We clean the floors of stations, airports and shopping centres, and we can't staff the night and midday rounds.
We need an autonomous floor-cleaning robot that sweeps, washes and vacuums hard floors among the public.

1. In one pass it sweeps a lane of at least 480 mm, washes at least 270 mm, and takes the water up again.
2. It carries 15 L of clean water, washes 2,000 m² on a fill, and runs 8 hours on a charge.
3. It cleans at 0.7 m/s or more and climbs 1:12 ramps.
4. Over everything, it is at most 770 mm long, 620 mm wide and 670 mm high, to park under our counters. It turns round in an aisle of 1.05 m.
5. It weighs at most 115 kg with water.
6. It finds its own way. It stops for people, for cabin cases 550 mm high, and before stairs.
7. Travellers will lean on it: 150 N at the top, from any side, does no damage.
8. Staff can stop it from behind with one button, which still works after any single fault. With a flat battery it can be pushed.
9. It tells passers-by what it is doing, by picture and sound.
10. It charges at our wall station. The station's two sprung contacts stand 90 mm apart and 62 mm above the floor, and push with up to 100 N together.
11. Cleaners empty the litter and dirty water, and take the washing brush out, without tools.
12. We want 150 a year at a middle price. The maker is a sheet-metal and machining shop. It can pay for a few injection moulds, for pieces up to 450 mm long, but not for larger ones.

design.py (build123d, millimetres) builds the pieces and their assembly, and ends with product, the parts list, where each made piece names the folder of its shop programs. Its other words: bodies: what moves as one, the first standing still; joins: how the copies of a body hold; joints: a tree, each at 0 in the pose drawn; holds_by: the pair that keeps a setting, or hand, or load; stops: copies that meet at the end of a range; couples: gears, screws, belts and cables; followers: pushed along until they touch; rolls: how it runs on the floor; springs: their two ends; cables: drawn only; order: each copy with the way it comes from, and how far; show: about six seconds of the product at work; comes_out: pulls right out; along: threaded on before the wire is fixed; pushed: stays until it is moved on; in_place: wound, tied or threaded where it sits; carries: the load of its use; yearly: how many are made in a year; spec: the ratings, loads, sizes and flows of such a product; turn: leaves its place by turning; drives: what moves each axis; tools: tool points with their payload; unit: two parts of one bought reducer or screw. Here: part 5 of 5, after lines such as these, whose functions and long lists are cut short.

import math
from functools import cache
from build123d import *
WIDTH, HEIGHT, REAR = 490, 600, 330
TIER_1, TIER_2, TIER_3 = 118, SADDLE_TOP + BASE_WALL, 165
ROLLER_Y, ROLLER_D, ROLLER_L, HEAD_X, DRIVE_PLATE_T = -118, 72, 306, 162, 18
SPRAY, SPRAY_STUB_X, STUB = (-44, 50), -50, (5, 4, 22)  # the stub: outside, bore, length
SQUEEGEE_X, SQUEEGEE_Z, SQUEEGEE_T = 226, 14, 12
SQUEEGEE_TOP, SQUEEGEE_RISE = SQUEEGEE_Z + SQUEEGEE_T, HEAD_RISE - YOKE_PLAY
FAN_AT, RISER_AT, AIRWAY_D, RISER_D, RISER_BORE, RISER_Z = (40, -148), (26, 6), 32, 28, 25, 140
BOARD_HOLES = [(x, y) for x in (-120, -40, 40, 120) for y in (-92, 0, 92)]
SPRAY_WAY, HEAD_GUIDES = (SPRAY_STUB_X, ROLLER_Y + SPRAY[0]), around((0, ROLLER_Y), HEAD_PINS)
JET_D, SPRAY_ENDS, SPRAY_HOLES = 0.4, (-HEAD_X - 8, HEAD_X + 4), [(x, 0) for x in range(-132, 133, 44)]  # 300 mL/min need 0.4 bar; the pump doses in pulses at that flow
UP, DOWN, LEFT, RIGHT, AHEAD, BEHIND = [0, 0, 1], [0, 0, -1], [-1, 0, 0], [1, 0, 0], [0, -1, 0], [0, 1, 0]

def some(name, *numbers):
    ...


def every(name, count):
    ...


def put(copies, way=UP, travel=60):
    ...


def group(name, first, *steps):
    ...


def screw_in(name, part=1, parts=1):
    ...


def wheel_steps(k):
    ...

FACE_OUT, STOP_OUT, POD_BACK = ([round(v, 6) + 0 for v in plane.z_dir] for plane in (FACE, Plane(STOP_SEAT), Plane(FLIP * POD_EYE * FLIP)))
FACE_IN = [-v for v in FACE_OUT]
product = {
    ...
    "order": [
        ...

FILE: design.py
        group("fan", "Fan frame-1", put("Fan inlet-1", UP, 20), put(["Fan-1", "Fan impeller-1"], DOWN, 20), screw_in("Fan screw")), put("@fan", UP, 70), screw_in("Fan frame screw"),
        put(every("Port gasket", 2), UP, 20), put(every("Tank foot", 4), UP, 220),
        group("left tank", "Left tank-1", put("Filler-1", UP, 20), put("Drain cock-1", BEHIND, 20), put("Tank grommet-1", AHEAD, 20), put("Tank outlet-1", AHEAD, 40), put(some("Tank grommet", 2, 3), RIGHT, 20), put(every("Level switch", 2), RIGHT, 50)),
        group("right tank", "Right tank-1", put("Filler-2", UP, 20), put(every("Coupling plug", 2), LEFT, 20), put(["Drain cock-2", "Tank grommet-4"], BEHIND, 20), put("Level switch-3", BEHIND, 50)),
        put("@left tank", UP, 185), put("@right tank", UP, 185), put(["Left tank plate-1", "Right tank plate-1", "Filler plug-1", "Cleaning plug-1"], UP, 30), put(every("Tank collar", 4), UP, 20),
        group("tray", "Tray-1", put(every("Board spacer", len(BOARD_HOLES)), DOWN, 20), put(every("Hold-down strip", 2), DOWN, 20), screw_in("Strip screw"), put("Harness guard-1", UP, 30),
              put(["Contactor-1", "Small converter-1", "Large converter-1"], UP, 40), screw_in("Power unit screw"),
              put(["Left box-1", "Right box-1"], UP, 60), screw_in("Tray box screw"), put("Antenna-1", UP, 20), put("Service sockets-1", UP, 40), screw_in("Socket screw"),
              put(["Main switch-1", "Fuse holder-1", "Brake release-1"], BEHIND, 50), put(every("Panel nut", 3), AHEAD, 45), put("Main board-1", UP, 70), screw_in("Board screw")),
        put("@tray", UP, 30), put(every("Tray corner", 4), UP, 40), put(every("Deck boss", 4), UP, 50),
        group("deck", "Deck-1", put(["Deck grommet-1", "Antenna grommet-1"], UP, 20), put(["Lidar base-1", "Lidar head-1", "Lidar ring-1", "Lidar rim-1"], UP, 30), screw_in("Lidar screw"), put(["Inertial unit-1", "Router-1"], DOWN, 20), screw_in("Module screw"),
              put(["Lidar box-1", "Inertial box-1", "Router box-1"], DOWN, 40), screw_in("Deck box screw"), put(every("Shell post", 4), UP, 20), screw_in("Shell post screw")),
        put("@deck", UP, 80), put(every("Deck washer", 4), UP, 20), screw_in("Deck bolt"),
        group("shell floor", "Shell floor-1", put(every("Floor rib", 2), UP, 20), put(["Floor grommet-1", "Computer-1", "Interface computer-1", "Depth camera-1"], UP, 20), screw_in("Computer screw"), put(every("Camera pod", 2), DOWN, 20), screw_in("Pod screw"),
              put(every("Drop camera", 2), POD_BACK, 30), put("Rim box-1", DOWN, 20), screw_in("Rim box screw")),
        put("@shell floor", UP, 30), screw_in("Floor screw"),
        group("screen", "Screen plate-1", put("Screen-1", FACE_OUT, 20), screw_in("Screen screw")),
        group("shell", "Shell-1", put(every("Shell block", 4), DOWN, 60), put("Face frame-1", FACE_IN, 40), put("Face panel-1", FACE_OUT, 20), put("Camera bezel-1", AHEAD, 20),
              put("@screen", FACE_IN, 30), screw_in("Screen plate screw"), put(every("Speaker", 2), FACE_IN, 20), screw_in("Speaker screw"),
              put("Stop button-1", STOP_OUT, 50), put("Stop button nut-1", [-v for v in STOP_OUT], 45)),
        put("@shell", UP, 110), screw_in("Shell screw"),
        *wheel_steps(1), *wheel_steps(2),
        # What wears or is emptied goes in last, and comes out without taking anything else off
        group("battery", "Battery cradle-1", put("Battery-1", UP, 70), screw_in("Battery screw")), put("@battery", DOWN, 160), screw_in("Cradle screw"),
        put("@roller", LEFT, 330), {"put": ["@idler"], "path": [[-25, 0, 0], [0, 0, -5], [-110, 0, 0]]}, put(every("Idler plate screw", 2), LEFT, 20), put("Spray plug-1", LEFT, 15), put("@litter", LEFT, 330),
        group("lid", "Container lid-1", put("Lid gasket-1", DOWN, 20)),
        group("container", "Container-1", put(["Separator column-1", "Standpipe-1"], UP, 130), put(["Filter-1", "Deflector-1"], UP, 40), put(every("Coupling socket", 2), BEHIND, 20),
              put("@lid", UP, 20), put(some("Lid clip", 1, 2), LEFT, 10), put(some("Lid clip", 3, 4), RIGHT, 10)),
        put("@container", AHEAD, 380),
    ],
    "show": [
        {"light": True, "seconds": 0.4},
        {"move": {"roll": 450, "left brush": 1080, "right brush": -1080, "roller": 2160, "fan": 3600, "lidar": 1800}, "seconds": 2.8, "steady": True},
        {"move": {"lift": 90}, "seconds": 0.8},
        {"move": {"roll": 0, "lidar": 2880}, "seconds": 1.4, "steady": True},
        {"move": {"container": 190}, "seconds": 0.9},
        {"move": {"container": 0}, "seconds": 0.7},
    ],
    "spec": {"size": [None, 670, HEIGHT], "grams": 100800, "volts": 43.2, "watts": 190, "run_hours": 8, "flows": [
        {"of": "air", "bar": 0.04, "in": [*RISER_AT, SQUEEGEE_Z + 4], "out": [*RISER_AT, SQUEEGEE_TOP + 28], "bore": 6},
        {"of": "air", "bar": 0.04, "in": [*RISER_AT, RISER_Z + 4], "out": [FAN_AT[0] + 4, FAN_AT[1], TIER_3 + 2], "bore": 6},
        {"of": "water", "bar": 0.4, "in": [*SPRAY_WAY, SPRAY[1] + 22], "out": [SPRAY_HOLES[-1][0], ROLLER_Y + SPRAY[0], SPRAY[1] - 3.5], "bore": JET_D},
    ]},
}
